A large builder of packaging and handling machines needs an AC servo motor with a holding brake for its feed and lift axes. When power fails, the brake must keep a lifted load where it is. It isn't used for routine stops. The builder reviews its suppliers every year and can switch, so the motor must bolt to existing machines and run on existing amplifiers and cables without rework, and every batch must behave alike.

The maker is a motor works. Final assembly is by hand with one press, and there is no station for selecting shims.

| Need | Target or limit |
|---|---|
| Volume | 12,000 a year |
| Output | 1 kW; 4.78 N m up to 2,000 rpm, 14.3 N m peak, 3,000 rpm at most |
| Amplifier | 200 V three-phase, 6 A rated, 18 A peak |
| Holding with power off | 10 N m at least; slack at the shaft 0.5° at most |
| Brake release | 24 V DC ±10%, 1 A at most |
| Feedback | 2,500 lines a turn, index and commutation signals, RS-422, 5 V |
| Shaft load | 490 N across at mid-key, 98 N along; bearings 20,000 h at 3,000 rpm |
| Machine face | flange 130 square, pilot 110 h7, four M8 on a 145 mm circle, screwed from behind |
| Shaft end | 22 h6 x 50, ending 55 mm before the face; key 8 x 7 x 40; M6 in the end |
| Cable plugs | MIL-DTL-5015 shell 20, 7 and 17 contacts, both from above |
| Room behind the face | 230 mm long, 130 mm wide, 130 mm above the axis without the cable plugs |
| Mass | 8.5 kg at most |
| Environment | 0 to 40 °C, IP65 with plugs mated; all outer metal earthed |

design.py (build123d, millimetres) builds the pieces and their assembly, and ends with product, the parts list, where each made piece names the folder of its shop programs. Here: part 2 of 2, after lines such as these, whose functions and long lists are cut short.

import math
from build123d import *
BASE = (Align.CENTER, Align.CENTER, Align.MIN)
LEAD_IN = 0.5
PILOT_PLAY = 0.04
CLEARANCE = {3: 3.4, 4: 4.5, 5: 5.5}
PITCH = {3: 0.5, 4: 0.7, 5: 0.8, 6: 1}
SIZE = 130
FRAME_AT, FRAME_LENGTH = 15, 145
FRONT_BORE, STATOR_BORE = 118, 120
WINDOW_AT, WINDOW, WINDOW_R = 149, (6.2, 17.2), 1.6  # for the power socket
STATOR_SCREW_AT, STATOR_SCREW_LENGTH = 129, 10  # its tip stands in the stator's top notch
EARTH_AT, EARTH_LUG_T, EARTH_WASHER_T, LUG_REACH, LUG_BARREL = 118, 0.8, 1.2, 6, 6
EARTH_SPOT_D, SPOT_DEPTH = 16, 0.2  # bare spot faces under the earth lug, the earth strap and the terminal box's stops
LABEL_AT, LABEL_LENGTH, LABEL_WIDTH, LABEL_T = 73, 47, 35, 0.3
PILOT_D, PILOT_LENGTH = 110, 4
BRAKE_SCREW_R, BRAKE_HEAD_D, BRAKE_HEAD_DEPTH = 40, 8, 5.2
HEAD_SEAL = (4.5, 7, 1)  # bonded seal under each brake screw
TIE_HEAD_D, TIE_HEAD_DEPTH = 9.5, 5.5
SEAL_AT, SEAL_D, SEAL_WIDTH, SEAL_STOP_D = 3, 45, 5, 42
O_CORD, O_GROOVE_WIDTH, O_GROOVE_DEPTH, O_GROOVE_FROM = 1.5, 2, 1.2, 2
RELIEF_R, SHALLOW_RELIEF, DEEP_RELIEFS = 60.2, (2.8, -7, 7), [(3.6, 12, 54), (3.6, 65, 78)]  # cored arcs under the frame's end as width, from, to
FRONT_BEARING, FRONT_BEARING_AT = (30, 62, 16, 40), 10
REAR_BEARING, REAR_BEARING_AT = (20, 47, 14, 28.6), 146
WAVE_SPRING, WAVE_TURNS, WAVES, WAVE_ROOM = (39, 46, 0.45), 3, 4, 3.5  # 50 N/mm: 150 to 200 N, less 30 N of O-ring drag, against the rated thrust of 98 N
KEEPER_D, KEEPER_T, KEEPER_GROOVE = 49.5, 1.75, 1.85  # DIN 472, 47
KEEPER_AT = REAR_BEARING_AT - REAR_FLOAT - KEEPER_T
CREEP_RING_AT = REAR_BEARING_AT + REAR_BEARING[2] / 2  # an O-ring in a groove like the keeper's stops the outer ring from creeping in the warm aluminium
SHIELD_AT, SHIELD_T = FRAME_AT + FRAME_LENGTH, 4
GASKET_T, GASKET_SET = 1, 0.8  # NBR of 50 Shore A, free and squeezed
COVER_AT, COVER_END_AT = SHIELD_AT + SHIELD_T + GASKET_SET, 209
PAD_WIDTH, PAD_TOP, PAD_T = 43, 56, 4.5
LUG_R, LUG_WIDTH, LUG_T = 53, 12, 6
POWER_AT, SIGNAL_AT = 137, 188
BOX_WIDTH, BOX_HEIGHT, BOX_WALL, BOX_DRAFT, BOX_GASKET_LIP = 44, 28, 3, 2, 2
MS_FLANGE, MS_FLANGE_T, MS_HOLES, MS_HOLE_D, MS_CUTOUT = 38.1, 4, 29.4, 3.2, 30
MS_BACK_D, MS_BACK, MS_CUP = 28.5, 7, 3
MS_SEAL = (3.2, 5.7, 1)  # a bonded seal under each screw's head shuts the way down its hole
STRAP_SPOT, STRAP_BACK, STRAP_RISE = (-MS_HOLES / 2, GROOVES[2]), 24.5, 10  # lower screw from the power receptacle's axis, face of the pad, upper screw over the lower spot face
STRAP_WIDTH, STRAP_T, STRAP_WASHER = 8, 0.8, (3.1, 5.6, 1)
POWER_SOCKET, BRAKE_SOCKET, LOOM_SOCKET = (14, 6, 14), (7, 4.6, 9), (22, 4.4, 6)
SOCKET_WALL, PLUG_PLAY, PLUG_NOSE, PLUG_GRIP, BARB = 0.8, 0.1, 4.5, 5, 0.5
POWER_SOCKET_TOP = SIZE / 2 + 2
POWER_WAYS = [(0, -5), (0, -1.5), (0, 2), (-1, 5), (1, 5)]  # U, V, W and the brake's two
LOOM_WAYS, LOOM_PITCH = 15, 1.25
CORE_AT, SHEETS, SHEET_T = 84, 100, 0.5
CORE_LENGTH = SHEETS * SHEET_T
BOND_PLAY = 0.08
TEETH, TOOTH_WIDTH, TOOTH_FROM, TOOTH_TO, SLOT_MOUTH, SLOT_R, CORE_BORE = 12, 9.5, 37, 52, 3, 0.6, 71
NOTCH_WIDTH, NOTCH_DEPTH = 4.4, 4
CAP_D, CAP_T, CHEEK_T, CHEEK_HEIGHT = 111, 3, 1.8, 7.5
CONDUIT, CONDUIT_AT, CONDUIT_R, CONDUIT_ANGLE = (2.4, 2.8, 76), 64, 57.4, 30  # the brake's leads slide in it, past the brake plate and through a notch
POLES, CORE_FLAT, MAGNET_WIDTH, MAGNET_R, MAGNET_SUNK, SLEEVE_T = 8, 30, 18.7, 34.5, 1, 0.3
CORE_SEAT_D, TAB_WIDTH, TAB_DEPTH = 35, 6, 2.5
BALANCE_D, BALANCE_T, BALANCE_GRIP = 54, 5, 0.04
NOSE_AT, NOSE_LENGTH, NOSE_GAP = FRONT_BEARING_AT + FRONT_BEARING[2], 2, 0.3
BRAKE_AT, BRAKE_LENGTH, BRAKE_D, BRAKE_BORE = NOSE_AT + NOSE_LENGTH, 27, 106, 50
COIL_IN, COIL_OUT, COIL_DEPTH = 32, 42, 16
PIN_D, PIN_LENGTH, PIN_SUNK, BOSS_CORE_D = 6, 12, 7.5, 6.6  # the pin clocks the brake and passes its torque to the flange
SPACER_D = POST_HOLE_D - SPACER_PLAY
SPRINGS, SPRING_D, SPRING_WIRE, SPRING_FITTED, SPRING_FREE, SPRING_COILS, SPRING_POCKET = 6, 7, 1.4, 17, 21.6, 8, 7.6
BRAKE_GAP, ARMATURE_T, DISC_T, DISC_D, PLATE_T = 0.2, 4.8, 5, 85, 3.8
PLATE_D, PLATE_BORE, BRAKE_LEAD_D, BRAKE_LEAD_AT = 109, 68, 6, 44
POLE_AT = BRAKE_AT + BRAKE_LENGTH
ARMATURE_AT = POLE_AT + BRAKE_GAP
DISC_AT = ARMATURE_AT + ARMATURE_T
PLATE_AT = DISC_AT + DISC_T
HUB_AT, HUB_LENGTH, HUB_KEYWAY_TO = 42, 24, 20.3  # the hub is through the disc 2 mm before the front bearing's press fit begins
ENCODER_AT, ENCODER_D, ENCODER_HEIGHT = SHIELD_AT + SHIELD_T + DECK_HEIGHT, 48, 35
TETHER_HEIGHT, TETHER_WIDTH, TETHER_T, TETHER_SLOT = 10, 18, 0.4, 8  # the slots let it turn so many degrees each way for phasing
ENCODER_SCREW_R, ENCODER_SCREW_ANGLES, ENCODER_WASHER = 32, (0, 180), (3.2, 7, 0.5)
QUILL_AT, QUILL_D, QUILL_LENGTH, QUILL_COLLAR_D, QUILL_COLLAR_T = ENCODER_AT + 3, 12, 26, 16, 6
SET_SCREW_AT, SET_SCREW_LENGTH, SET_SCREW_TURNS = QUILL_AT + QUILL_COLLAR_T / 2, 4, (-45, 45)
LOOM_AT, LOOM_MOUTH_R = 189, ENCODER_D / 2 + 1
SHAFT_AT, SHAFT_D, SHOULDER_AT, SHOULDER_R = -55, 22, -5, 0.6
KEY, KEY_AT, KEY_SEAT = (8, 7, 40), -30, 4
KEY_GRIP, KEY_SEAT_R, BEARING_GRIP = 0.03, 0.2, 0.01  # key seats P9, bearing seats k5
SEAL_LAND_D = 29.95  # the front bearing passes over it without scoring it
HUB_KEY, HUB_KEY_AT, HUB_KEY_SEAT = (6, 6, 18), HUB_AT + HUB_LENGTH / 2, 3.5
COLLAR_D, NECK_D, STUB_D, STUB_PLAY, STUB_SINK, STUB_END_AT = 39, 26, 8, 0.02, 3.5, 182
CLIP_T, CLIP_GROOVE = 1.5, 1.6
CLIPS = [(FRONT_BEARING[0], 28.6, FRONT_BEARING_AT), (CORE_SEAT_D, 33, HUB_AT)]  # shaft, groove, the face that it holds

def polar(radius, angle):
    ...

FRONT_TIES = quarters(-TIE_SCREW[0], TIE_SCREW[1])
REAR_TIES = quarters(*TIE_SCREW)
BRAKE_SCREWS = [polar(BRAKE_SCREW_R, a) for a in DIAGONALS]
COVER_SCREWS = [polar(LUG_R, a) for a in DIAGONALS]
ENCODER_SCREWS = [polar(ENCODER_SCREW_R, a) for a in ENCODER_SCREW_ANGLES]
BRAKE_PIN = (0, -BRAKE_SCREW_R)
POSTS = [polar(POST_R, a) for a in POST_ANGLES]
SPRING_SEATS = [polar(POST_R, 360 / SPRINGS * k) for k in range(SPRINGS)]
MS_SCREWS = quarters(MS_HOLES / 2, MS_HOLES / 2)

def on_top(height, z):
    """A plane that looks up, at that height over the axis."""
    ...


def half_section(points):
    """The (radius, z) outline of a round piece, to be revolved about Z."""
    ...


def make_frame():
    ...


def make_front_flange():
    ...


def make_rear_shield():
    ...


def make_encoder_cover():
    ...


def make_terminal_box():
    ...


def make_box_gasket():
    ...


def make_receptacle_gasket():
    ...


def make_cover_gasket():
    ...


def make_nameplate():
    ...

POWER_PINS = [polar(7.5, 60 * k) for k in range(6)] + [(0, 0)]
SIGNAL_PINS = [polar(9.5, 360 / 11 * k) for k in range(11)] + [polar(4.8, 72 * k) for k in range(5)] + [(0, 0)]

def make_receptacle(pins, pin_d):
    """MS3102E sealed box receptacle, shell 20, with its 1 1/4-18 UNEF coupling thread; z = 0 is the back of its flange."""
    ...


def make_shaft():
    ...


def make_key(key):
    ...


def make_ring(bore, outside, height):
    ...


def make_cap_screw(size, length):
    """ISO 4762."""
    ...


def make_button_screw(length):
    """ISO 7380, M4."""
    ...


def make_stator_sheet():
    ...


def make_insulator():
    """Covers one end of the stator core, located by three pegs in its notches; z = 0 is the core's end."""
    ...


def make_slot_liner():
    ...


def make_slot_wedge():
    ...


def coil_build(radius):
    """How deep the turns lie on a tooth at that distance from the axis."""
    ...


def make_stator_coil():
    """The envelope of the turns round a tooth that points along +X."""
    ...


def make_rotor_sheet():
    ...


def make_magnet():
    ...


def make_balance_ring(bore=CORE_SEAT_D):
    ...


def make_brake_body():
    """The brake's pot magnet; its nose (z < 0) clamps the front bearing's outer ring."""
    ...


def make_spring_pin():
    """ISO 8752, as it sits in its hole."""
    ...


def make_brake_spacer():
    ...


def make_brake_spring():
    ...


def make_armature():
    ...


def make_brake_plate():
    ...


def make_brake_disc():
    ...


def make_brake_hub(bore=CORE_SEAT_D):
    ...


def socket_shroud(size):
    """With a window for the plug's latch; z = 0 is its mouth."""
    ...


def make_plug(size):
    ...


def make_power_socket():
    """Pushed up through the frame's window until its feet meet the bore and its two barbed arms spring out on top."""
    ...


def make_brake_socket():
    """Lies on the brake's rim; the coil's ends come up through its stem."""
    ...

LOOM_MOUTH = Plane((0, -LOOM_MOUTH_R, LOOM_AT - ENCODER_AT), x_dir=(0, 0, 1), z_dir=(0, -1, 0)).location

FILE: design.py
def make_encoder():
    """The case with its socket and its leaf spring; z = 0 is the rear shield's deck."""
    leg, toe = ENCODER_D / 2 + 2, ENCODER_SCREW_R + 5
    leaf = [(leg, 0), (toe, 0), (toe, TETHER_T), (leg + TETHER_T, TETHER_T), (leg + TETHER_T, TETHER_HEIGHT), (0, TETHER_HEIGHT),
            (0, TETHER_HEIGHT - TETHER_T), (leg, TETHER_HEIGHT - TETHER_T)]
    with BuildPart() as encoder:
        extrude(half_section(leaf), TETHER_WIDTH / 2, both=True)
        with BuildSketch():
            SlotArc(Edge.make_circle(ENCODER_SCREW_R, start_angle=-TETHER_SLOT, end_angle=TETHER_SLOT), CLEARANCE[3])
        extrude(amount=TETHER_T, mode=Mode.SUBTRACT)
        mirror(about=Plane.YZ)
        with Locations((0, 0, TETHER_HEIGHT)):
            Cylinder(ENCODER_D / 2, ENCODER_HEIGHT - TETHER_HEIGHT, align=BASE)
        Cylinder(QUILL_D / 2 + 0.05, QUILL_AT - ENCODER_AT + QUILL_LENGTH + 0.1, align=BASE, mode=Mode.SUBTRACT)
        with Locations(LOOM_MOUTH):
            Box(*LOOM_SOCKET, align=(Align.CENTER, Align.CENTER, Align.MAX), mode=Mode.SUBTRACT)
            add(socket_shroud(LOOM_SOCKET))
    return encoder.part


def make_encoder_quill():
    """The encoder's hollow shaft, with a collar for two set screws."""
    with BuildPart() as quill:
        Cylinder(QUILL_COLLAR_D / 2, QUILL_COLLAR_T, align=BASE)
        Cylinder(QUILL_D / 2, QUILL_LENGTH, align=BASE)
        Hole(STUB_D / 2)
        chamfer(quill.edges().group_by(Axis.Z)[0], LEAD_IN)
        with BuildSketch(*[Rot(0, 0, turn) * on_top(0, SET_SCREW_AT - QUILL_AT).location for turn in SET_SCREW_TURNS]):
            Circle(3 / 2)
        extrude(amount=QUILL_COLLAR_D, mode=Mode.SUBTRACT)
    return quill.part


def make_set_screw(size, length):
    """ISO 4026."""
    with BuildPart() as screw:
        Cylinder(size / 2, length, align=(Align.CENTER, Align.CENTER, Align.MAX))
        chamfer(screw.edges().sort_by(Axis.Z)[0], PITCH[size])
        with BuildSketch():
            RegularPolygon(size / 4, 6, major_radius=False)
        extrude(amount=-size / 2, mode=Mode.SUBTRACT)
    return screw.part


def make_bearing_ring(bearing, outer):
    bore, outside, width, shoulder = bearing
    with BuildPart() as ring:
        add(make_ring(shoulder + 0.1, outside, width) if outer else make_ring(bore, shoulder, width))
        chamfer(ring.edges().filter_by(GeomType.CIRCLE).group_by(SortBy.RADIUS)[-1 if outer else 0], 0.5)
    return ring.part


def make_oil_seal():
    """Radial lip seal to DIN 3760, its flat side outward."""
    lip, rim = FRONT_BEARING[0] / 2, SEAL_D / 2
    with BuildPart() as seal:
        revolve(half_section([(lip + 0.3, 0), (rim, 0), (rim, SEAL_WIDTH), (rim - 1.5, SEAL_WIDTH), (rim - 1.5, 1.5), (lip + 2.5, 1.5),
                              (lip + 2.5, 4.6), (lip + 0.8, 4.6), (lip - 0.2, 3.7), (lip - 0.2, 3.3), (lip + 1, 1.5)]), Axis.Z)
    return seal.part


def make_o_ring(outside):
    with BuildPart() as ring:
        Torus((outside - O_CORD) / 2, O_CORD / 2)
    return ring.part


def make_circlip(groove):
    """DIN 471."""
    with BuildPart() as clip:
        with BuildSketch():
            with Locations((0, -0.7)):
                Circle(groove / 2 + 2.8)
            with Locations((0, groove / 2 + 1.5)):
                RectangleRounded(12, 6, 2)
                Rectangle(2, 8, mode=Mode.SUBTRACT)
            with Locations((3.5, groove / 2 + 2), (-3.5, groove / 2 + 2)):
                Circle(1, mode=Mode.SUBTRACT)
            Circle(groove / 2, mode=Mode.SUBTRACT)
        extrude(amount=CLIP_T)
    return clip.part


def make_keeper():
    """DIN 472; keeps bearing and wave spring in the rear shield while it is lowered onto the shaft."""
    with BuildPart() as clip:
        with BuildSketch():
            Circle(KEEPER_D / 2)
            with Locations((0, 0.7)):
                Circle(KEEPER_D / 2 - 3.7, mode=Mode.SUBTRACT)
            with Locations((0, KEEPER_D / 2 - 5.5)):
                RectangleRounded(20, 6, 2)
                Rectangle(10, 14, mode=Mode.SUBTRACT)
                with GridLocations(15, 0, 2, 1):
                    Circle(1.2, mode=Mode.SUBTRACT)
        extrude(amount=KEEPER_T)
    return clip.part


def make_wave_spring():
    bore, outside, strip = WAVE_SPRING
    step = (WAVE_ROOM + 0.4 - strip / 2) / WAVE_TURNS
    rise = step - strip / 2
    rims = []
    for radius in (bore / 2, outside / 2):
        with BuildLine() as rim:
            Spline([(*polar(radius, a), rise * (1 + math.sin(math.radians(WAVES * a))) / 2 - 0.2) for a in range(0, 360, 10)], periodic=True)
        rims.append(rim.edge())
    with BuildPart() as spring:
        with Locations([Location((0.05 * (k % 2), 0, k * step), (0, 0, k * 180 / WAVES)) for k in range(WAVE_TURNS)]):
            add(Solid.extrude(Face.make_surface_from_curves(*rims), (0, 0, strip)))
    return spring.part


def make_earth_lug():
    """A ring terminal whose barrel is bent up by 45 degrees."""
    with BuildPart() as lug:
        with BuildSketch():
            Circle(4)
            Rectangle(LUG_REACH + 1.5, 3.6, align=(Align.MIN, Align.CENTER))
            Circle(4.3 / 2, mode=Mode.SUBTRACT)
        extrude(amount=EARTH_LUG_T)
        with BuildSketch(Plane((LUG_REACH, 0, 1.5), z_dir=(1, 0, 1))):
            Circle(1.7)
        extrude(amount=LUG_BARREL)
    return lug.part


def make_earth_strap():
    """A bent strip; its foot lies on the frame's spot face (z = 0) and its upright on the terminal box's pad."""
    back, reach = STRAP_BACK - STRAP_SPOT[1], STRAP_WIDTH / 2
    with BuildSketch(Plane.XZ) as side:
        Polygon((back, 0), (reach, 0), (reach, STRAP_T), (back + STRAP_T, STRAP_T), (back + STRAP_T, STRAP_RISE + reach), (back, STRAP_RISE + reach), align=None)
        fillet(side.vertices().sort_by_distance((back + STRAP_T, STRAP_T, 0))[:1], STRAP_T)
        fillet(side.vertices().sort_by_distance((back, 0, 0))[:1], 2 * STRAP_T)
    with BuildPart() as strap:
        extrude(side.sketch, reach, both=True)
        Hole(CLEARANCE[4] / 2)
        with BuildSketch(Plane.YZ):
            with Locations((0, STRAP_RISE)):
                Circle(CLEARANCE[3] / 2)
        extrude(amount=back - 1, mode=Mode.SUBTRACT)
    return strap.part


MOTOR = Plane((0, 0, SIZE / 2), x_dir=(0, 1, 0), z_dir=(1, 0, 0))
BOX_BASE = SIZE / 2 + GASKET_SET
RECEPTACLES = [(POWER_AT, BOX_BASE + BOX_HEIGHT), (SIGNAL_AT, PAD_TOP)]  # station, and height of the face under its gasket


def along(station, x=0, y=0, turn=0, flip=False):
    """A place on or beside the motor's axis; flip points the piece's Z at the shaft end."""
    return MOTOR.location * Pos(x, y, station) * Rot(0, 0, turn) * Rot(0, 180 * flip, 0)


def above(station, height, dx=0, dy=0):
    """An upright place at that height over the axis."""
    return Location((station + dx, dy, SIZE / 2 + height))


def spot(radius, angle, station):
    return tuple(along(station, *polar(radius, angle)).position)


def cup(receptacle, pin):
    """The solder cup behind a receptacle's pin."""
    station, face = RECEPTACLES[receptacle]
    return tuple(above(station, face + GASKET_SET - MS_BACK - MS_CUP, *pin).position)


def lead(d, colour, *way):
    """A wire on the standing part through points, each alone or with its direction."""
    return {"d": d, "finish": f"{colour} plastic", "through": [["stator", *p] if len(p) == 2 else ["stator", p] for p in way]}


def wiring():
    up, down, back = (0, 0, 1), (0, 0, -1), (1, 0, 0)
    coil_end, axis = CORE_AT + CORE_LENGTH + CAP_T, SIZE / 2
    jumper_at = coil_end + CHEEK_HEIGHT

    def tail(radius, angle):
        return spot(radius, angle, coil_end + coil_build(radius))

    def contact(way, height):
        return tuple(above(WINDOW_AT, POWER_SOCKET_TOP + height, *POWER_WAYS[way]).position), up

    def loop(radius, height, angles):
        """Slack that lies coiled in the terminal box, which lifts 35 mm to reach plug and earth screw."""
        return [tuple(above(POWER_AT, SIZE / 2 + height, *polar(radius, a)).position) for a in angles]

    # phase leads and jumpers are cut to length, laced to the end turns and varnished with them
    wires, under = [], -POWER_SOCKET[2]
    phases = [(0, 41, "blue"), (30, 44, "white"), (60, 47, "red")]  # first coil, the radius its jumpers run on, colour
    for way, (first, radius, colour) in enumerate(phases):
        wires.append(lead(1.8, colour, tail(radius, first + 4), *[spot(radius, a, WINDOW_AT) for a in range(80, first + 15, -15)][::-1], contact(way, under)))
        for coil in range(first, first - 270, -90):
            wires.append(lead(1.6, colour, tail(radius, coil - 4), *[spot(radius, coil - a, jumper_at) for a in (18, 36, 54, 72)], tail(radius, coil - 86)))
    for (first, radius, _), (second, outer, _) in zip(phases, phases[1:]):  # star point
        wires.append(lead(1.6, "black", tail(radius, first - 274), spot(radius, first - 259, jumper_at + 2), tail(outer, second - 274)))
    # the brake's leads lie straight: they pay out 45 mm through the conduit only while the power socket is out of its window
    rim, plug_end = BRAKE_D / 2, BRAKE_LEAD_AT + BRAKE_SOCKET[2] / 2 + PLUG_GRIP
    for way, colour, side in ((3, "yellow", 1), (4, "brown", -1)):
        angle, ends = CONDUIT_ANGLE + 0.55 * side, (CONDUIT_AT, CONDUIT_AT + CONDUIT[2])
        wires.append(lead(1.1, colour, spot(COIL_OUT - 0.2, angle + side, BRAKE_LEAD_AT), spot(rim - BRAKE_LEAD_D, angle + side, BRAKE_LEAD_AT)))
        wires.append(lead(1.1, colour, (spot(rim + BRAKE_SOCKET[1] / 2, CONDUIT_ANGLE + side, plug_end), back), *[(spot(CONDUIT_R, angle, at), back) for at in ends],
                          spot(54, 40, coil_end + 10 - side), spot(51, 60, WINDOW_AT - side), spot(49.5, 77, WINDOW_AT - side), contact(way, under)))
    pigtails = [(1.8, "blue", 4, 14, 13, 150), (1.8, "white", 5, 12, 13, 210), (1.8, "red", 0, 10, 13, 270), (1.1, "yellow", 6, 14, 11, 240), (1.1, "brown", 3, 10, 11, 360)]
    for way, (d, colour, pin, radius, height, last) in enumerate(pigtails):
        wires.append(lead(d, colour, contact(way, PLUG_GRIP), *loop(radius, height, range(60, last + 1, 30)), (cup(0, POWER_PINS[pin]), up)))
    slant = LUG_BARREL * math.sqrt(0.5)
    wires.append(lead(1.8, "green", ((EARTH_AT + LUG_REACH + slant, 0, SIZE - SPOT_DEPTH + 1.5 + slant), (1, 0, 1)), *loop(7.5, 10, range(60, -181, -40)), (cup(0, POWER_PINS[2]), up)))
    # the loom's half turn round the encoder lets the cover come off before the plug
    for way, pin in enumerate(sorted(SIGNAL_PINS[:LOOM_WAYS])):
        at = LOOM_AT + (way - (LOOM_WAYS - 1) / 2) * LOOM_PITCH
        wires.append(lead(0.8, ("red", "black", "green", "grey")[min(way, 3)], (spot(LOOM_MOUTH_R + PLUG_GRIP, -90, at), down),
                          *[spot(35, a, at) for a in range(-75, 61, 27)], (cup(1, pin), up)))
    return wires


if __name__ == "__main__":
    screw = {size: make_cap_screw(*size) for size in [(5, 20), (5, 12), (4, 35), (4, 12), (4, 10), (4, 8), (3, 40), (3, 10), (3, 6)]}
    gasket, washer = make_receptacle_gasket(), make_ring(*MS_SEAL)
    stator_sheet, insulator, coil = make_stator_sheet(), make_insulator(), make_stator_coil()
    liner, wedge, slots = make_slot_liner(), make_slot_wedge(), [along(CORE_AT - CAP_T, turn=360 / TEETH * (k + 0.5)) for k in range(TEETH)]
    rotor_sheet, magnet, balance_ring = make_rotor_sheet(), make_magnet(), make_balance_ring()
    spacer, spring, head_seal = make_brake_spacer(), make_brake_spring(), make_ring(*HEAD_SEAL)
    flange_top, sunk = GASKET_SET + MS_FLANGE_T, (GASKET_T - GASKET_SET) / 2
    o_ring_from = O_GROOVE_FROM + O_GROOVE_WIDTH / 2
    power_mouth = above(WINDOW_AT, POWER_SOCKET_TOP) * Rot(0, 0, 90)
    brake_mouth = along(BRAKE_LEAD_AT + BRAKE_SOCKET[2] / 2, *polar((BRAKE_D + BRAKE_SOCKET[1]) / 2, CONDUIT_ANGLE), turn=CONDUIT_ANGLE + 90)
    earth_spot = SIZE / 2 - SPOT_DEPTH
    strap_end = above(POWER_AT, earth_spot + STRAP_RISE, STRAP_SPOT[0], STRAP_BACK + STRAP_T) * Rot(-90, 0, 0)
    assembly = Compound(children=[
        along(FRAME_AT) * make_frame(),  # Frame-1
        along(0) * make_front_flange(),  # Front flange-1
        along(SHIELD_AT) * make_rear_shield(),  # Rear shield-1
        along(COVER_AT) * make_encoder_cover(),  # Encoder cover-1
        above(POWER_AT, BOX_BASE) * make_terminal_box(),  # Terminal box-1
        above(LABEL_AT, SIZE / 2) * make_nameplate(),  # Nameplate-1
        along(COVER_AT - GASKET_SET - sunk) * make_cover_gasket(),  # Cover gasket-1
        above(POWER_AT, SIZE / 2 - sunk) * make_box_gasket(),  # Box gasket-1
        *[above(at, face - sunk) * gasket for at, face in RECEPTACLES],  # Receptacle gasket
        along(FRAME_AT + o_ring_from) * make_o_ring(FRONT_BORE),  # Front O-ring-1
        along(SHIELD_AT - o_ring_from) * make_o_ring(STATOR_BORE),  # Rear O-ring-1
        along(SEAL_AT) * make_oil_seal(),  # Oil seal-1
        above(POWER_AT, RECEPTACLES[0][1] + GASKET_SET) * make_receptacle(POWER_PINS, 2.4),  # Power receptacle-1
        above(SIGNAL_AT, PAD_TOP + GASKET_SET) * make_receptacle(SIGNAL_PINS, 1.6),  # Signal receptacle-1
        power_mouth * make_power_socket(),  # Power socket-1
        power_mouth * make_plug(POWER_SOCKET),  # Power plug-1
        above(STATOR_SCREW_AT, STATOR_BORE / 2 - NOTCH_DEPTH + STATOR_SCREW_LENGTH) * make_set_screw(4, STATOR_SCREW_LENGTH),  # Stator screw, thread lock-1
        above(EARTH_AT, earth_spot) * make_earth_lug(),  # Earth lug-1
        above(EARTH_AT, earth_spot + EARTH_LUG_T) * make_ring(4.1, 7, EARTH_WASHER_T),  # Earth lock washer-1
        above(EARTH_AT, earth_spot + EARTH_LUG_T + EARTH_WASHER_T) * screw[4, 8],  # Earth screw-1
        above(POWER_AT, earth_spot, *STRAP_SPOT) * Rot(0, 0, 90) * make_earth_strap(),  # Earth strap-1
        above(POWER_AT, earth_spot + STRAP_T, *STRAP_SPOT) * make_ring(4.1, 7, EARTH_WASHER_T),  # Earth lock washer-2
        above(POWER_AT, earth_spot + STRAP_T + EARTH_WASHER_T, *STRAP_SPOT) * screw[4, 10],  # Frame strap screw-1
        strap_end * make_ring(*STRAP_WASHER),  # Strap lock washer-1
        strap_end * Pos(0, 0, STRAP_WASHER[2]) * screw[3, 6],  # Box strap screw-1
        *[above(at, face + flange_top, *p) * washer for at, face in RECEPTACLES for p in MS_SCREWS],  # Receptacle sealing washer
        *[above(POWER_AT, RECEPTACLES[0][1] + flange_top + MS_SEAL[2], *p) * screw[3, 40] for p in MS_SCREWS],  # Box screw, thread lock
        *[above(SIGNAL_AT, PAD_TOP + flange_top + MS_SEAL[2], *p) * screw[3, 10] for p in MS_SCREWS],  # Receptacle screw, thread lock
        *[along(TIE_HEAD_DEPTH, *p, flip=True) * screw[5, 20] for p in FRONT_TIES],  # Flange screw, thread lock
        *[along(SHIELD_AT + SHIELD_T, *p) * screw[5, 12] for p in REAR_TIES],  # Shield screw, thread lock
        *[along(COVER_AT + LUG_T, *p) * screw[4, 12] for p in COVER_SCREWS],  # Cover screw, thread lock
        *[along(CORE_AT + k * SHEET_T) * stator_sheet for k in range(SHEETS)],  # Stator lamination
        along(CORE_AT, flip=True) * insulator,  # Stator insulator-1
        along(CORE_AT + CORE_LENGTH) * insulator,  # Stator insulator-2
        *[along(CORE_AT + CORE_LENGTH / 2, turn=360 / TEETH * k) * coil for k in range(TEETH)],  # Stator coil
        *[slot * liner for slot in slots],  # Slot liner
        *[slot * wedge for slot in slots],  # Slot wedge
        along(CONDUIT_AT, *polar(CONDUIT_R, CONDUIT_ANGLE)) * make_ring(*CONDUIT),  # Lead conduit-1
        along(0) * make_shaft(),  # Shaft-1
        above(KEY_AT, SHAFT_D / 2 - KEY_SEAT) * make_key(KEY),  # Output key-1
        *[along(CORE_AT + k * SHEET_T) * rotor_sheet for k in range(SHEETS)],  # Rotor lamination
        *[along(at) * balance_ring for at in (CORE_AT - BALANCE_T, CORE_AT + CORE_LENGTH)],  # Balance ring
        *[along(CORE_AT, turn=360 / POLES * k) * magnet for k in range(POLES)],  # Rotor magnet
        along(CORE_AT) * make_ring(2 * MAGNET_R + BOND_PLAY, 2 * (MAGNET_R + SLEEVE_T), CORE_LENGTH),  # Rotor sleeve-1
        along(FRONT_BEARING_AT) * make_bearing_ring(FRONT_BEARING, True),  # Front bearing outer-1
        along(FRONT_BEARING_AT) * make_bearing_ring(FRONT_BEARING, False),  # Front bearing inner-1
        along(FRONT_BEARING_AT - CLIP_T) * make_circlip(CLIPS[0][1]),  # Bearing circlip-1
        along(REAR_BEARING_AT) * make_bearing_ring(REAR_BEARING, True),  # Rear bearing outer-1
        along(REAR_BEARING_AT) * make_bearing_ring(REAR_BEARING, False),  # Rear bearing inner-1
        along(SHIELD_AT) * make_wave_spring(),  # Wave spring-1
        along(KEEPER_AT) * make_keeper(),  # Keeper circlip-1
        along(CREEP_RING_AT) * make_o_ring(REAR_BEARING[1] + 2 * O_CORD),  # Bearing O-ring-1
        along(BRAKE_AT) * make_brake_body(),  # Brake body-1
        along(BRAKE_AT + PIN_SUNK - PIN_LENGTH, *BRAKE_PIN) * make_spring_pin(),  # Brake pin-1
        *[along(BRAKE_HEAD_DEPTH - PILOT_LENGTH, *p, flip=True) * head_seal for p in BRAKE_SCREWS],  # Sealing washer
        *[along(BRAKE_HEAD_DEPTH - PILOT_LENGTH - HEAD_SEAL[2], *p, flip=True) * screw[4, 35] for p in BRAKE_SCREWS],  # Brake screw, thread lock
        along(POLE_AT - COIL_DEPTH) * make_ring(2 * COIL_IN + 0.4, 2 * COIL_OUT - 0.4, COIL_DEPTH - 0.5),  # Brake coil-1
        brake_mouth * make_brake_socket(),  # Brake socket-1
        brake_mouth * make_plug(BRAKE_SOCKET),  # Brake plug-1
        *[along(ARMATURE_AT - SPRING_FITTED, *p) * spring for p in SPRING_SEATS],  # Brake spring
        *[along(POLE_AT, *p) * spacer for p in POSTS],  # Brake spacer
        along(ARMATURE_AT) * make_armature(),  # Brake armature-1
        along(DISC_AT) * make_brake_disc(),  # Brake disc-1
        along(PLATE_AT) * make_brake_plate(),  # Brake plate-1
        *[along(PLATE_AT + PLATE_T, *p) * make_button_screw(20) for p in POSTS],  # Plate screw, thread lock
        along(HUB_AT) * make_brake_hub(),  # Brake hub-1
        above(HUB_KEY_AT, CORE_SEAT_D / 2 - HUB_KEY_SEAT) * make_key(HUB_KEY),  # Hub key-1
        along(HUB_AT - CLIP_T) * make_circlip(CLIPS[1][1]),  # Hub circlip-1
        along(ENCODER_AT) * make_encoder(),  # Encoder-1
        along(QUILL_AT) * make_encoder_quill(),  # Encoder hollow shaft-1
        *[along(SET_SCREW_AT, turn=turn) * on_top((STUB_D - STUB_PLAY) / 2 + SET_SCREW_LENGTH, 0).location * make_set_screw(3, SET_SCREW_LENGTH) for turn in SET_SCREW_TURNS],  # Set screw, thread lock
        along(ENCODER_AT) * LOOM_MOUTH * make_plug(LOOM_SOCKET),  # Loom plug-1
        *[along(ENCODER_AT + TETHER_T, *p) * make_ring(*ENCODER_WASHER) for p in ENCODER_SCREWS],  # Encoder washer
        *[along(ENCODER_AT + TETHER_T + ENCODER_WASHER[2], *p) * screw[3, 6] for p in ENCODER_SCREWS],  # Encoder screw, thread lock
    ])

    def copies(piece, count):
        return [f"{piece}-{k + 1}" for k in range(count)]

    def put(names, way, travel):
        return {"put": [names] if isinstance(names, str) else names, "from": way, "travel": travel}

    def fit(d, z, size, ra=1.6):
        return {"at": [d / 2, 0, z], "size": size, "ra": ra}

    def place(x, y, z, band=0.05):
        return {"at": [x, y, z], "place": band}

    def thickness(x, seat, face, band):
        return {"datums": [[x, 0, seat]], "features": [place(x, 0, face, band)]}

    FRONT, REAR, TOP = [-1, 0, 0], [1, 0, 0], [0, 0, 1]
    stator_sheets, rotor_sheets = copies("Stator lamination", SHEETS), copies("Rotor lamination", SHEETS)
    coils, magnets, washers = copies("Stator coil", TEETH), copies("Rotor magnet", POLES), copies("Receptacle sealing washer", 8)
    liners, wedges = copies("Slot liner", TEETH), copies("Slot wedge", TEETH)
    ENCODER = "hollow-shaft encoder 48 x 35, bore 8, own bearings and leaf spring, 2500 lines, index and 8-pole tracks, RS-422, to 120 C"
    BLACK = "#1c1d1f paint"

    product = {
        "name": "AC servo motor with brake, 130 frame, 1 kW",
        "yearly": 12000,
        "pieces": {
            "Frame": {"folder": "frame", "material": "aluminium 6063-T6", "finish": BLACK},
            "Front flange": {"folder": "front_flange", "material": "aluminium A380", "finish": "aluminium", "inside": BLACK},  # painted black but for its turned faces
            "Rear shield": {"folder": "rear_shield", "material": "aluminium A380", "finish": BLACK},
            "Encoder cover": {"folder": "encoder_cover", "material": "aluminium A380", "finish": BLACK},
            "Terminal box": {"folder": "terminal_box", "material": "aluminium A380", "finish": BLACK},  # its stops and the earth strap's pad stay bare
            "Nameplate": {"folder": "nameplate", "material": "PET", "finish": "white plastic"},
            "Cover gasket": {"folder": "cover_gasket", "material": "rubber NBR", "finish": "black rubber"},
            "Box gasket": {"folder": "box_gasket", "material": "rubber NBR", "finish": "black rubber"},
            "Receptacle gasket": {"folder": "receptacle_gasket", "material": "rubber NBR", "finish": "black rubber"},
            "Stator lamination": {"folder": "stator_lamination", "material": "electrical steel M400-50A", "finish": "steel"},  # insulated on both sides with bonding varnish
            "Stator insulator": {"folder": "stator_insulator", "material": "PBT-GF30 V0", "finish": "#e8e2cf plastic"},
            "Slot wedge": {"folder": "slot_wedge", "material": "PPS-GF40", "finish": "#8a6d3b plastic"},
            "Shaft": {"folder": "shaft", "material": "steel C45", "finish": "polished steel"},
            "Rotor lamination": {"folder": "rotor_lamination", "material": "electrical steel M400-50A", "finish": "steel"},  # insulated on both sides with bonding varnish
            "Balance ring": {"folder": "balance_ring", "material": "sintered steel", "finish": "steel"},
            "Brake body": {"folder": "brake_body", "material": "mild steel S235", "finish": "zinc steel"},
            "Brake spring": {"folder": "brake_spring", "material": "spring steel", "finish": "steel"},
            "Brake spacer": {"folder": "brake_spacer", "material": "sintered steel", "finish": "steel"},
            "Brake armature": {"folder": "brake_armature", "material": "mild steel S235", "finish": "nickel"},
            "Brake disc": {"folder": "brake_disc", "material": "bakelite", "finish": "#5a4632 plastic"},  # phenolic friction compound
            "Brake plate": {"folder": "brake_plate", "material": "mild steel S235", "finish": "nickel"},
            "Brake hub": {"folder": "brake_hub", "material": "sintered steel", "finish": "steel"},
            "Power receptacle": {"bought": "connector MS3102E20-15P, 7 pins 23 A 500 V", "material": "aluminium", "finish": "#39463a paint", "inside": "#141815 plastic", "grams": 45},
            "Signal receptacle": {"bought": "connector MS3102E20-29P, 17 pins", "material": "aluminium", "finish": "#39463a paint", "inside": "#141815 plastic", "grams": 45},
            "Loom plug": {"bought": "keyed latching connector, 15 ways at 1.25, plug", "material": "PA6", "finish": "white plastic", "grams": 0.6},
            "Power socket": {"bought": "keyed latching connector, 3 x 20 A and 2 x 3 A, 500 V, to 150 C, panel socket", "material": "PA6", "finish": "black plastic", "grams": 3},
            "Power plug": {"bought": "keyed latching connector, 3 x 20 A and 2 x 3 A, 500 V, to 150 C, plug", "material": "PA6", "finish": "black plastic", "grams": 2},
            "Brake socket": {"bought": "keyed latching connector, 2 x 3 A, to 150 C, socket for potting", "material": "PA6", "finish": "white plastic", "grams": 0.5},
            "Brake plug": {"bought": "keyed latching connector, 2 x 3 A, to 150 C, plug", "material": "PA6", "finish": "white plastic", "grams": 0.3},
            "Slot liner": {"bought": "creased slot paper, aramid-polyester NMN 0.25 x 56, class F", "material": "aramid paper", "finish": "#efe9d2 plastic", "grams": 0.8},
            "Lead conduit": {"bought": "glass-fibre epoxy tube 2.8 x 2.4 x 76, class F", "material": "glass-fibre epoxy", "finish": "#b9b27a plastic", "grams": 0.2},
            "Stator coil": {"bought": "enamelled copper wire 1.06 mm class F, 36 turns of motor winding", "material": "copper", "finish": "copper", "grams": 42},
            "Rotor magnet": {"bought": "NdFeB magnet N38SH, loaf 18.7 x 4.5 x 50", "material": "NdFeB", "finish": "nickel", "grams": 29},
            "Rotor sleeve": {"bought": "glass-fibre epoxy banding tape 0.15, two layers wound on and cured", "material": "glass-fibre epoxy", "finish": "#b9b27a plastic", "grams": 6},
            "Brake coil": {"bought": "brake coil 24 V 19 W for 10 N m", "material": "copper", "finish": "copper", "grams": 170},
            "Encoder": {"bought": ENCODER, "material": "aluminium", "finish": "aluminium", "grams": 95},
            "Encoder hollow shaft": {"bought": ENCODER, "material": "stainless steel", "finish": "stainless steel", "grams": 17, "threads": [
                {"male": False, "d": 3, "pitch": PITCH[3], "from": [*polar(QUILL_COLLAR_D / 2, 90 + turn), SET_SCREW_AT - QUILL_AT],
                 "to": [*polar(STUB_D / 2, 90 + turn), SET_SCREW_AT - QUILL_AT]} for turn in SET_SCREW_TURNS]},
            "Front bearing outer": {"bought": "ball bearing 6206-2RZ 30 x 62 x 16", "material": "steel", "finish": "steel", "grams": 135},
            "Front bearing inner": {"bought": "ball bearing 6206-2RZ 30 x 62 x 16", "material": "steel", "finish": "steel", "grams": 65},
            "Rear bearing outer": {"bought": "BEARING 6204"},  # 6204-2RZ, sealed and greased for life
            "Rear bearing inner": {"bought": "BEARING 6204"},
            "Wave spring": {"bought": "crest-to-crest wave spring 46 x 39 x 0.45, 3 turns, free height 7, 175 N at 3.5", "material": "spring steel", "finish": "blackened steel", "grams": 5, "flexible": True},
            "Bearing circlip": {"bought": "circlip DIN 471 30 x 1.5", "material": "spring steel", "finish": "blackened steel", "grams": 3, "flexible": True},
            "Hub circlip": {"bought": "circlip DIN 471 35 x 1.5", "material": "spring steel", "finish": "blackened steel", "grams": 4, "flexible": True},

            "Keeper circlip": {"bought": "circlip DIN 472 47 x 1.75", "material": "spring steel", "finish": "blackened steel", "grams": 6, "flexible": True},
            "Oil seal": {"bought": "radial shaft seal DIN 3760 30 x 45 x 5", "material": "rubber NBR", "finish": "black rubber", "grams": 10},
            "Sealing washer": {"bought": "bonded sealing washer M4, 4.5 x 7 x 1, steel with NBR lip", "material": "steel", "finish": "zinc steel", "grams": 0.2},
            "Brake pin": {"bought": "slotted spring pin ISO 8752 6 x 12", "material": "spring steel", "finish": "blackened steel", "grams": 1.6},
            "Front O-ring": {"bought": "ORING 115x1.5"},
            "Rear O-ring": {"bought": "ORING 117x1.5"},
            "Bearing O-ring": {"bought": "ORING 47x1.5"},
            "Output key": {"bought": "parallel key DIN 6885 A 8 x 7 x 40", "material": "steel C45", "finish": "steel", "grams": 17},
            "Hub key": {"bought": "parallel key DIN 6885 A 6 x 6 x 18", "material": "steel C45", "finish": "steel", "grams": 5},
            "Earth lug": {"bought": "ring terminal M4 for 1 mm2", "material": "copper", "finish": "tin", "grams": 1},
            "Earth lock washer": {"bought": "spring lock washer DIN 7980 4", "material": "spring steel", "finish": "zinc steel", "grams": 0.2},
            "Earth strap": {"bought": "earth strap, tinned copper 8 x 0.8, bent, holes 4.5 and 3.4", "material": "copper", "finish": "tin", "grams": 1.2},
            "Strap lock washer": {"bought": "spring lock washer DIN 7980 3", "material": "spring steel", "finish": "zinc steel", "grams": 0.1},
            "Frame strap screw": {"bought": "ISO4762 M4x10", "finish": "zinc steel"},
            "Box strap screw": {"bought": "ISO4762 M3x6", "finish": "zinc steel"},
            "Receptacle sealing washer": {"bought": "bonded sealing washer M3, 3.2 x 5.7 x 1, steel with NBR lip", "material": "steel", "finish": "zinc steel", "grams": 0.1},
            "Earth screw": {"bought": "ISO4762 M4x8", "finish": "zinc steel"},
            "Box screw, thread lock": {"bought": "ISO4762 M3x40", "finish": "zinc steel"},
            "Receptacle screw, thread lock": {"bought": "ISO4762 M3x10", "finish": "zinc steel"},
            "Flange screw, thread lock": {"bought": "ISO4762 M5x20", "finish": "blackened steel"},
            "Shield screw, thread lock": {"bought": "ISO4762 M5x12", "finish": "zinc steel"},
            "Cover screw, thread lock": {"bought": "ISO4762 M4x12", "finish": "zinc steel"},
            "Brake screw, thread lock": {"bought": "ISO4762 M4x35", "finish": "blackened steel"},
            "Plate screw, thread lock": {"bought": "ISO7380 M4x20"},
            "Encoder screw, thread lock": {"bought": "ISO4762 M3x6"},
            "Encoder washer": {"bought": "ISO7089 M3"},
            "Set screw, thread lock": {"bought": "ISO4026 M3x4"},
            "Stator screw, thread lock": {"bought": "ISO4026 M4x10"},
        },
        "bodies": {
            "stator": ["Frame-1"],
            "rotor": ["Shaft-1", "Output key-1", *rotor_sheets, *magnets, *copies("Balance ring", 2), "Rotor sleeve-1", "Front bearing inner-1", "Rear bearing inner-1",
                      "Bearing circlip-1", "Hub circlip-1", "Hub key-1", "Brake hub-1", "Brake disc-1", "Encoder hollow shaft-1", *copies("Set screw, thread lock", 2)],  # the brake disc also floats 0.1 along its hub when released
            "armature": ["Brake armature-1"],
        },
        "joins": [
            *[[a, b, "glue"] for stack in (stator_sheets, rotor_sheets) for a, b in zip(stack, stack[1:])],  # bonding varnish
            *[[sheet, "Frame-1", "glue"] for sheet in stator_sheets],  # epoxy cured at 110 C, so that the frame still squeezes it when the motor is hot
            *[[sheet, "Shaft-1", "glue"] for sheet in rotor_sheets],  # retaining compound, which also fills the tabs' play
            *[[end, sheet, "glue"] for end, sheet in zip(copies("Stator insulator", 2), (stator_sheets[0], stator_sheets[-1]))],  # impregnating varnish
            *[[name, "Stator insulator-1", "glue"] for name in liners],  # impregnating varnish
            ["Lead conduit-1", "Stator insulator-1", "glue"],  # epoxy in both saddles
            *[[wedge, liner, "glue"] for wedge, liner in zip(wedges, liners)],  # impregnating varnish
            *[[name, "Stator insulator-1", "tie"] for name in coils],
            *[[name, sheet, "glue"] for name in magnets for sheet in (rotor_sheets[0], rotor_sheets[-1])],  # bonded to every sheet between these too
            *[["Rotor sleeve-1", name, "glue"] for name in magnets],
            *[[name, "Shaft-1", "press"] for name in (*copies("Balance ring", 2), "Front bearing inner-1", "Rear bearing inner-1")],
            *[[name, "Shaft-1", "press"] for name in ("Output key-1", "Hub key-1")],  # tapped in, h9 in P9; the hub over each key keeps it there
            ["Keeper circlip-1", "Rear shield-1", "snap"],
            ["Oil seal-1", "Front flange-1", "press"],
            ["Brake coil-1", "Brake body-1", "glue"],
            ["Brake pin-1", "Brake body-1", "press"],
            ["Brake socket-1", "Brake body-1", "glue"],
            ["Brake hub-1", "Shaft-1", "glue"],  # retaining compound, which also fills the key's play
            ["Power socket-1", "Frame-1", "snap"],
            ["Power plug-1", "Power socket-1", "snap"],
            ["Brake plug-1", "Brake socket-1", "snap"],
            ["Loom plug-1", "Encoder-1", "snap"],
            ["Nameplate-1", "Frame-1", "glue"],
        ],
        "joints": [
            {"name": "brake", "type": "slide", "on": "stator", "moves": "armature", "at": [ARMATURE_AT, 0, SIZE / 2], "axis": FRONT, "range": [0, BRAKE_GAP]},
            {"name": "shaft", "type": "hinge", "on": "stator", "moves": "rotor", "at": [FRONT_BEARING_AT, 0, SIZE / 2], "axis": FRONT, "after": {"brake": BRAKE_GAP}},
        ],
        "stops": [
            {"joint": "brake", "at": 0, "between": ["Brake armature-1", "Brake disc-1"]},
            {"joint": "brake", "at": BRAKE_GAP, "between": ["Brake armature-1", "Brake body-1"]},
        ],
        "springs": [{"copy": name, "from": ["stator", along(ARMATURE_AT - SPRING_FITTED, *p).position], "to": ["armature", along(ARMATURE_AT, *p).position]}
                    for name, p in zip(copies("Brake spring", SPRINGS), SPRING_SEATS)],
        "drives": [{"joint": "shaft", "by": ["Stator coil-1", "Rotor magnet-1"], "rated": 4.78, "peak": 14.3, "speed": 18000, "brake": True}],  # rated to 2000 rpm, 3000 at most
        # Rails, all from the servo amplifier in its cabinet, which also holds the fuses, the overload trip, the stop circuit and the brake relay with its varistor:
        #   200 V three-phase, 6 A rated, 18 A peak: power receptacle, three leads of 1 mm2 in PTFE, power plug and socket, four coils in series a phase, star point
        #   protective earth: power receptacle, one lead of 1 mm2 in PTFE, lug on the frame's bare spot face; a strap carries it on to the box, and bare stops to box, cover and both shells
        #   24 V DC, 0.8 A: power receptacle, power plug and socket, two leads of 0.25 mm2 in PTFE through the conduit, brake plug and socket, brake coil
        #   5 V DC, 0.25 A, six RS-422 pairs (A, B, Z, U, V, W) and the screen, which ends on the encoder's case: signal receptacle, 15 wires, loom plug
        "cables": wiring(),
        "order": [
            {"group": "wound stator", "steps": [
                {"put": stator_sheets[:1]},  # the sheets leave the die stacked, and are baked on a mandrel at 200 C
                *[put(sheet, REAR, 2) for sheet in stator_sheets[1:]],
                put("Stator insulator-1", FRONT, 30),
                put("Stator insulator-2", REAR, 30),
                put(liners, REAR, 70),
                {"put": coils, "in_place": "wound"},
                put(wedges, REAR, 70),  # then the winding is joined, laced, tested at 1500 V, varnished and cured
                put("Lead conduit-1", [0, *polar(1, CONDUIT_ANGLE)], 10),  # after the varnish, so that the brake's leads in it stay free to slide
            ]},
            {"group": "frame", "steps": [{"put": ["Frame-1"]}, put("@wound stator", REAR, 90), put("Stator screw, thread lock-1", TOP, 15)]},
            {"group": "rotor core", "steps": [{"put": rotor_sheets[:1]}, *[put(sheet, REAR, 2) for sheet in rotor_sheets[1:]]]},  # stacked and baked on a mandrel with a groove for the tabs
            {"group": "rear shield", "steps": [
                {"put": ["Rear shield-1"]},
                put("Rear O-ring-1", FRONT, 20),
                put("Bearing O-ring-1", FRONT, 20),
                put("Wave spring-1", FRONT, 25),
                put(["Rear bearing outer-1", "Rear bearing inner-1"], FRONT, 25),
                put("Keeper circlip-1", FRONT, 10),
            ]},
            {"group": "rotor", "steps": [
                {"put": ["Shaft-1"]},
                put("Balance ring-1", REAR, 100),
                put("@rotor core", REAR, 95),
                put("Balance ring-2", REAR, 45),
                put(magnets, REAR, 95),
                {"put": ["Rotor sleeve-1"], "in_place": "wound"},  # under tension, on the magnets as they lie
                put("Hub key-1", TOP, 25),
                put("Brake hub-1", FRONT, 125),
                put("Hub circlip-1", FRONT, 110),  # then the rotor is balanced
                put("@rear shield", REAR, 45),  # pressed on by the bearing's inner ring, through the deck's bore, with the shaft's output end on the anvil
            ]},
            {"group": "brake", "steps": [
                {"put": ["Brake body-1"]},
                put("Brake pin-1", FRONT, 15),
                put("Brake coil-1", REAR, 20),
                put("Brake socket-1", [0, *polar(1, CONDUIT_ANGLE)], 10),
                put(copies("Brake spring", SPRINGS), REAR, 20),
                put(copies("Brake spacer", len(POSTS)), REAR, 5),
                put("Brake armature-1", REAR, 15),
                put("Brake disc-1", REAR, 10),  # centred on a mandrel in the body's bore until the springs hold it
                put("Brake plate-1", REAR, 5),
                put(copies("Plate screw, thread lock", len(POSTS)), REAR, 25),
            ]},
            {"group": "cover", "steps": [
                {"put": ["Encoder cover-1"]},
                put("Receptacle gasket-2", TOP, 5),
                put("Signal receptacle-1", TOP, 15),
                put(washers[4:], TOP, 25),
                put(copies("Receptacle screw, thread lock", 4), TOP, 35),
            ]},
            {"put": ["Front flange-1"]},
            put("Front O-ring-1", REAR, 15),
            put(["Front bearing outer-1", "Front bearing inner-1"], REAR, 20),
            put("@brake", REAR, 10),
            put(copies("Sealing washer", 4), FRONT, 10),
            put(copies("Brake screw, thread lock", 4), FRONT, 45),
            put("Brake plug-1", REAR, 6),  # with the frame waiting 45 short of its seat
            put("@frame", REAR, 70),
            put(copies("Flange screw, thread lock", 4), FRONT, 30),
            {"put": ["Power socket-1"], "path": [[0, 0, -9], [20, 0, 0]]},  # draws the brake's leads straight; all leads are in view until the rotor goes in
            # held between centres against the magnets' pull, the rotor is turned until the hub drops through the disc, and only then pressed, by the shoulder at its stub
            put("@rotor", REAR, 220),  # a sleeve backs the front bearing's inner ring; a sprung pad on the ram pushes the rear shield along, and two guide studs clock it
            put(copies("Shield screw, thread lock", 4), REAR, 15),
            put("Bearing circlip-1", FRONT, 70),
            put("Oil seal-1", FRONT, 70),
            put(["Encoder-1", "Encoder hollow shaft-1"], REAR, 20),
            put(copies("Encoder washer", len(ENCODER_SCREWS)), REAR, 40),
            put(copies("Encoder screw, thread lock", len(ENCODER_SCREWS)), REAR, 45),
            # direct current holds the rotor on a pole while the powered encoder's shaft is turned to its index; the slots trim what is left
            *[put(name, [0, *polar(1, 90 + turn)], 40) for name, turn in zip(copies("Set screw, thread lock", 2), SET_SCREW_TURNS)],
            put("Cover gasket-1", REAR, 40),
            put("Loom plug-1", [0, 0, -1], 10),  # on the cover's loom
            put("@cover", REAR, 40),
            put(copies("Cover screw, thread lock", 4), REAR, 60),
            put("Box gasket-1", TOP, 15),
            put("Earth lug-1", TOP, 10),  # lug and plug hang on the receptacle's leads, which are soldered on the bench and passed through gasket and box
            put("Earth lock washer-1", TOP, 10),
            put("Earth screw-1", TOP, 15),
            put("Power plug-1", TOP, 10),
            put("Terminal box-1", TOP, 15),
            put("Receptacle gasket-1", TOP, 5),
            put("Power receptacle-1", TOP, 30),
            put(washers[:4], TOP, 25),
            put(copies("Box screw, thread lock", 4), TOP, 60),
            put("Earth strap-1", TOP, 20),
            put("Earth lock washer-2", TOP, 20),
            put("Frame strap screw-1", TOP, 25),
            put("Strap lock washer-1", [0, 1, 0], 15),
            put("Box strap screw-1", [0, 1, 0], 20),
            put("Output key-1", TOP, 10),
            put("Nameplate-1", TOP, 5),
        ],
        "show": [
            {"move": {"brake": BRAKE_GAP}, "seconds": 0.4},
            {"move": {"shaft": 90}, "seconds": 0.8},
            {"move": {"shaft": -90}, "seconds": 1.2},
            {"move": {"shaft": 720}, "seconds": 3.2},
            {"move": {"brake": 0}, "seconds": 0.4},
        ],
        "tools": [{"on": "Shaft-1", "at": [KEY_AT, 0, SIZE / 2], "payload_kg": 50}],  # the 490 N that the shaft may carry across its axis
        "carries": [{"on": ["Shaft-1"], "newtons": 490}],
        "stands": False,
        "mounted": ["Front flange-1"],
        "tolerances": {
            "Frame": {"general": "ISO 2768-mK", "datums": [[0, SIZE / 2 - 3, 0], [FRONT_BORE / 2, 0, 3]], "features": [
                fit(FRONT_BORE, 3, "H7"), fit(STATOR_BORE, FRAME_LENGTH - 3, "H7"), place(0, SIZE / 2 - 3, FRAME_LENGTH, 0.1)]},
            "Front flange": {"general": "ISO 2768-mK", "datums": [[*polar(RELIEF_R + 2, 82), FRAME_AT], [(FRONT_BORE - PILOT_PLAY) / 2, 0, FRAME_AT + 1]], "features": [
                fit(PILOT_D, -PILOT_LENGTH / 2, "h7"), fit(FRONT_BORE - PILOT_PLAY, FRAME_AT + 1, "h7"),
                fit(FRONT_BEARING[1], FRONT_BEARING_AT + 8, "H7"), fit(SEAL_D, SEAL_AT + 2, "H8"), place(FRONT_BEARING[1] / 2 - 2, 0, FRONT_BEARING_AT)]},
            "Rear shield": {"general": "ISO 2768-mK", "datums": [[0, SIZE / 2 - 3, 0], [(STATOR_BORE - PILOT_PLAY) / 2, 0, -1]], "features": [
                fit(STATOR_BORE - PILOT_PLAY, -1, "h7"), fit(REAR_BEARING[1], -3, "H7"), place(REAR_BEARING[1] / 2 - 2, 0, WAVE_ROOM),
                place(KEEPER_D / 2 - 0.5, 0, KEEPER_AT - SHIELD_AT, 0.1)]},
            "Shaft": {"general": "ISO 2768-mK", "datums": [[FRONT_BEARING[0] / 2 + 1, 0, NOSE_AT], [(FRONT_BEARING[0] + BEARING_GRIP) / 2, 0, FRONT_BEARING_AT + 8]], "features": [
                fit(SHAFT_D, KEY_AT, "h6", 0.8), fit(SEAL_LAND_D, SEAL_AT, "h7", 0.4),
                fit(FRONT_BEARING[0] + BEARING_GRIP, FRONT_BEARING_AT + 8, "h5", 0.4),  # h5 on the seats as drawn is k5 on the bearings' bores
                fit(CORE_SEAT_D - PILOT_PLAY, HUB_KEY_AT, "h6", 0.8), fit(CORE_SEAT_D + BALANCE_GRIP, CORE_AT, "h5", 0.8),
                fit(REAR_BEARING[0] + BEARING_GRIP, REAR_BEARING_AT + 7, "h5", 0.8), fit(STUB_D - STUB_PLAY, SET_SCREW_AT, "js6", 0.8),
                place(REAR_BEARING[0] / 2 + 1, 0, REAR_BEARING_AT, 0.1)]},
            "Balance ring": {"features": [fit(CORE_SEAT_D, BALANCE_T / 2, "H6", 0.8)]},  # 0.013 to 0.04 tight
            "Brake hub": {"features": [fit(CORE_SEAT_D, HUB_LENGTH / 2, "H7", 0.8)]},
            "Brake body": {"general": "ISO 2768-mK", "features": [fit(FRONT_BEARING[1] - PILOT_PLAY, -NOSE_LENGTH / 2, "h7")]},
            # these three set the brake's air gap
            "Brake disc": thickness(DISC_D / 2 - 5, 0, DISC_T, 0.03),
            "Brake armature": thickness(DISC_D / 2 - 5, ARMATURE_T, 0, 0.01),
            "Brake spacer": thickness(SPACER_D / 2 - 1, 0, PLATE_AT - POLE_AT, 0.01),
        },
        "spec": {
            "size": [264, 130, 183], "grams": 8500, "watts": 1000, "ip": 65, "rpm": 3000,
            "volts": 200,  # of the winding; the brake's 24 V and the encoder's 5 V come in on pins of their own
            "mates": [["Front flange-1", "PCD 145"], ["Shaft-1", "M6"]],
            "loads": [{"joint": "shaft", "newton_metres": 14.3}, {"on": "Shaft-1", "newtons": 490, "way": [0, 0, -1], "at": [KEY_AT, 0, SIZE / 2]},
                      {"on": "Shaft-1", "newtons": 98, "way": REAR, "at": [SHAFT_AT, 0, SIZE / 2]}],
        },
    }
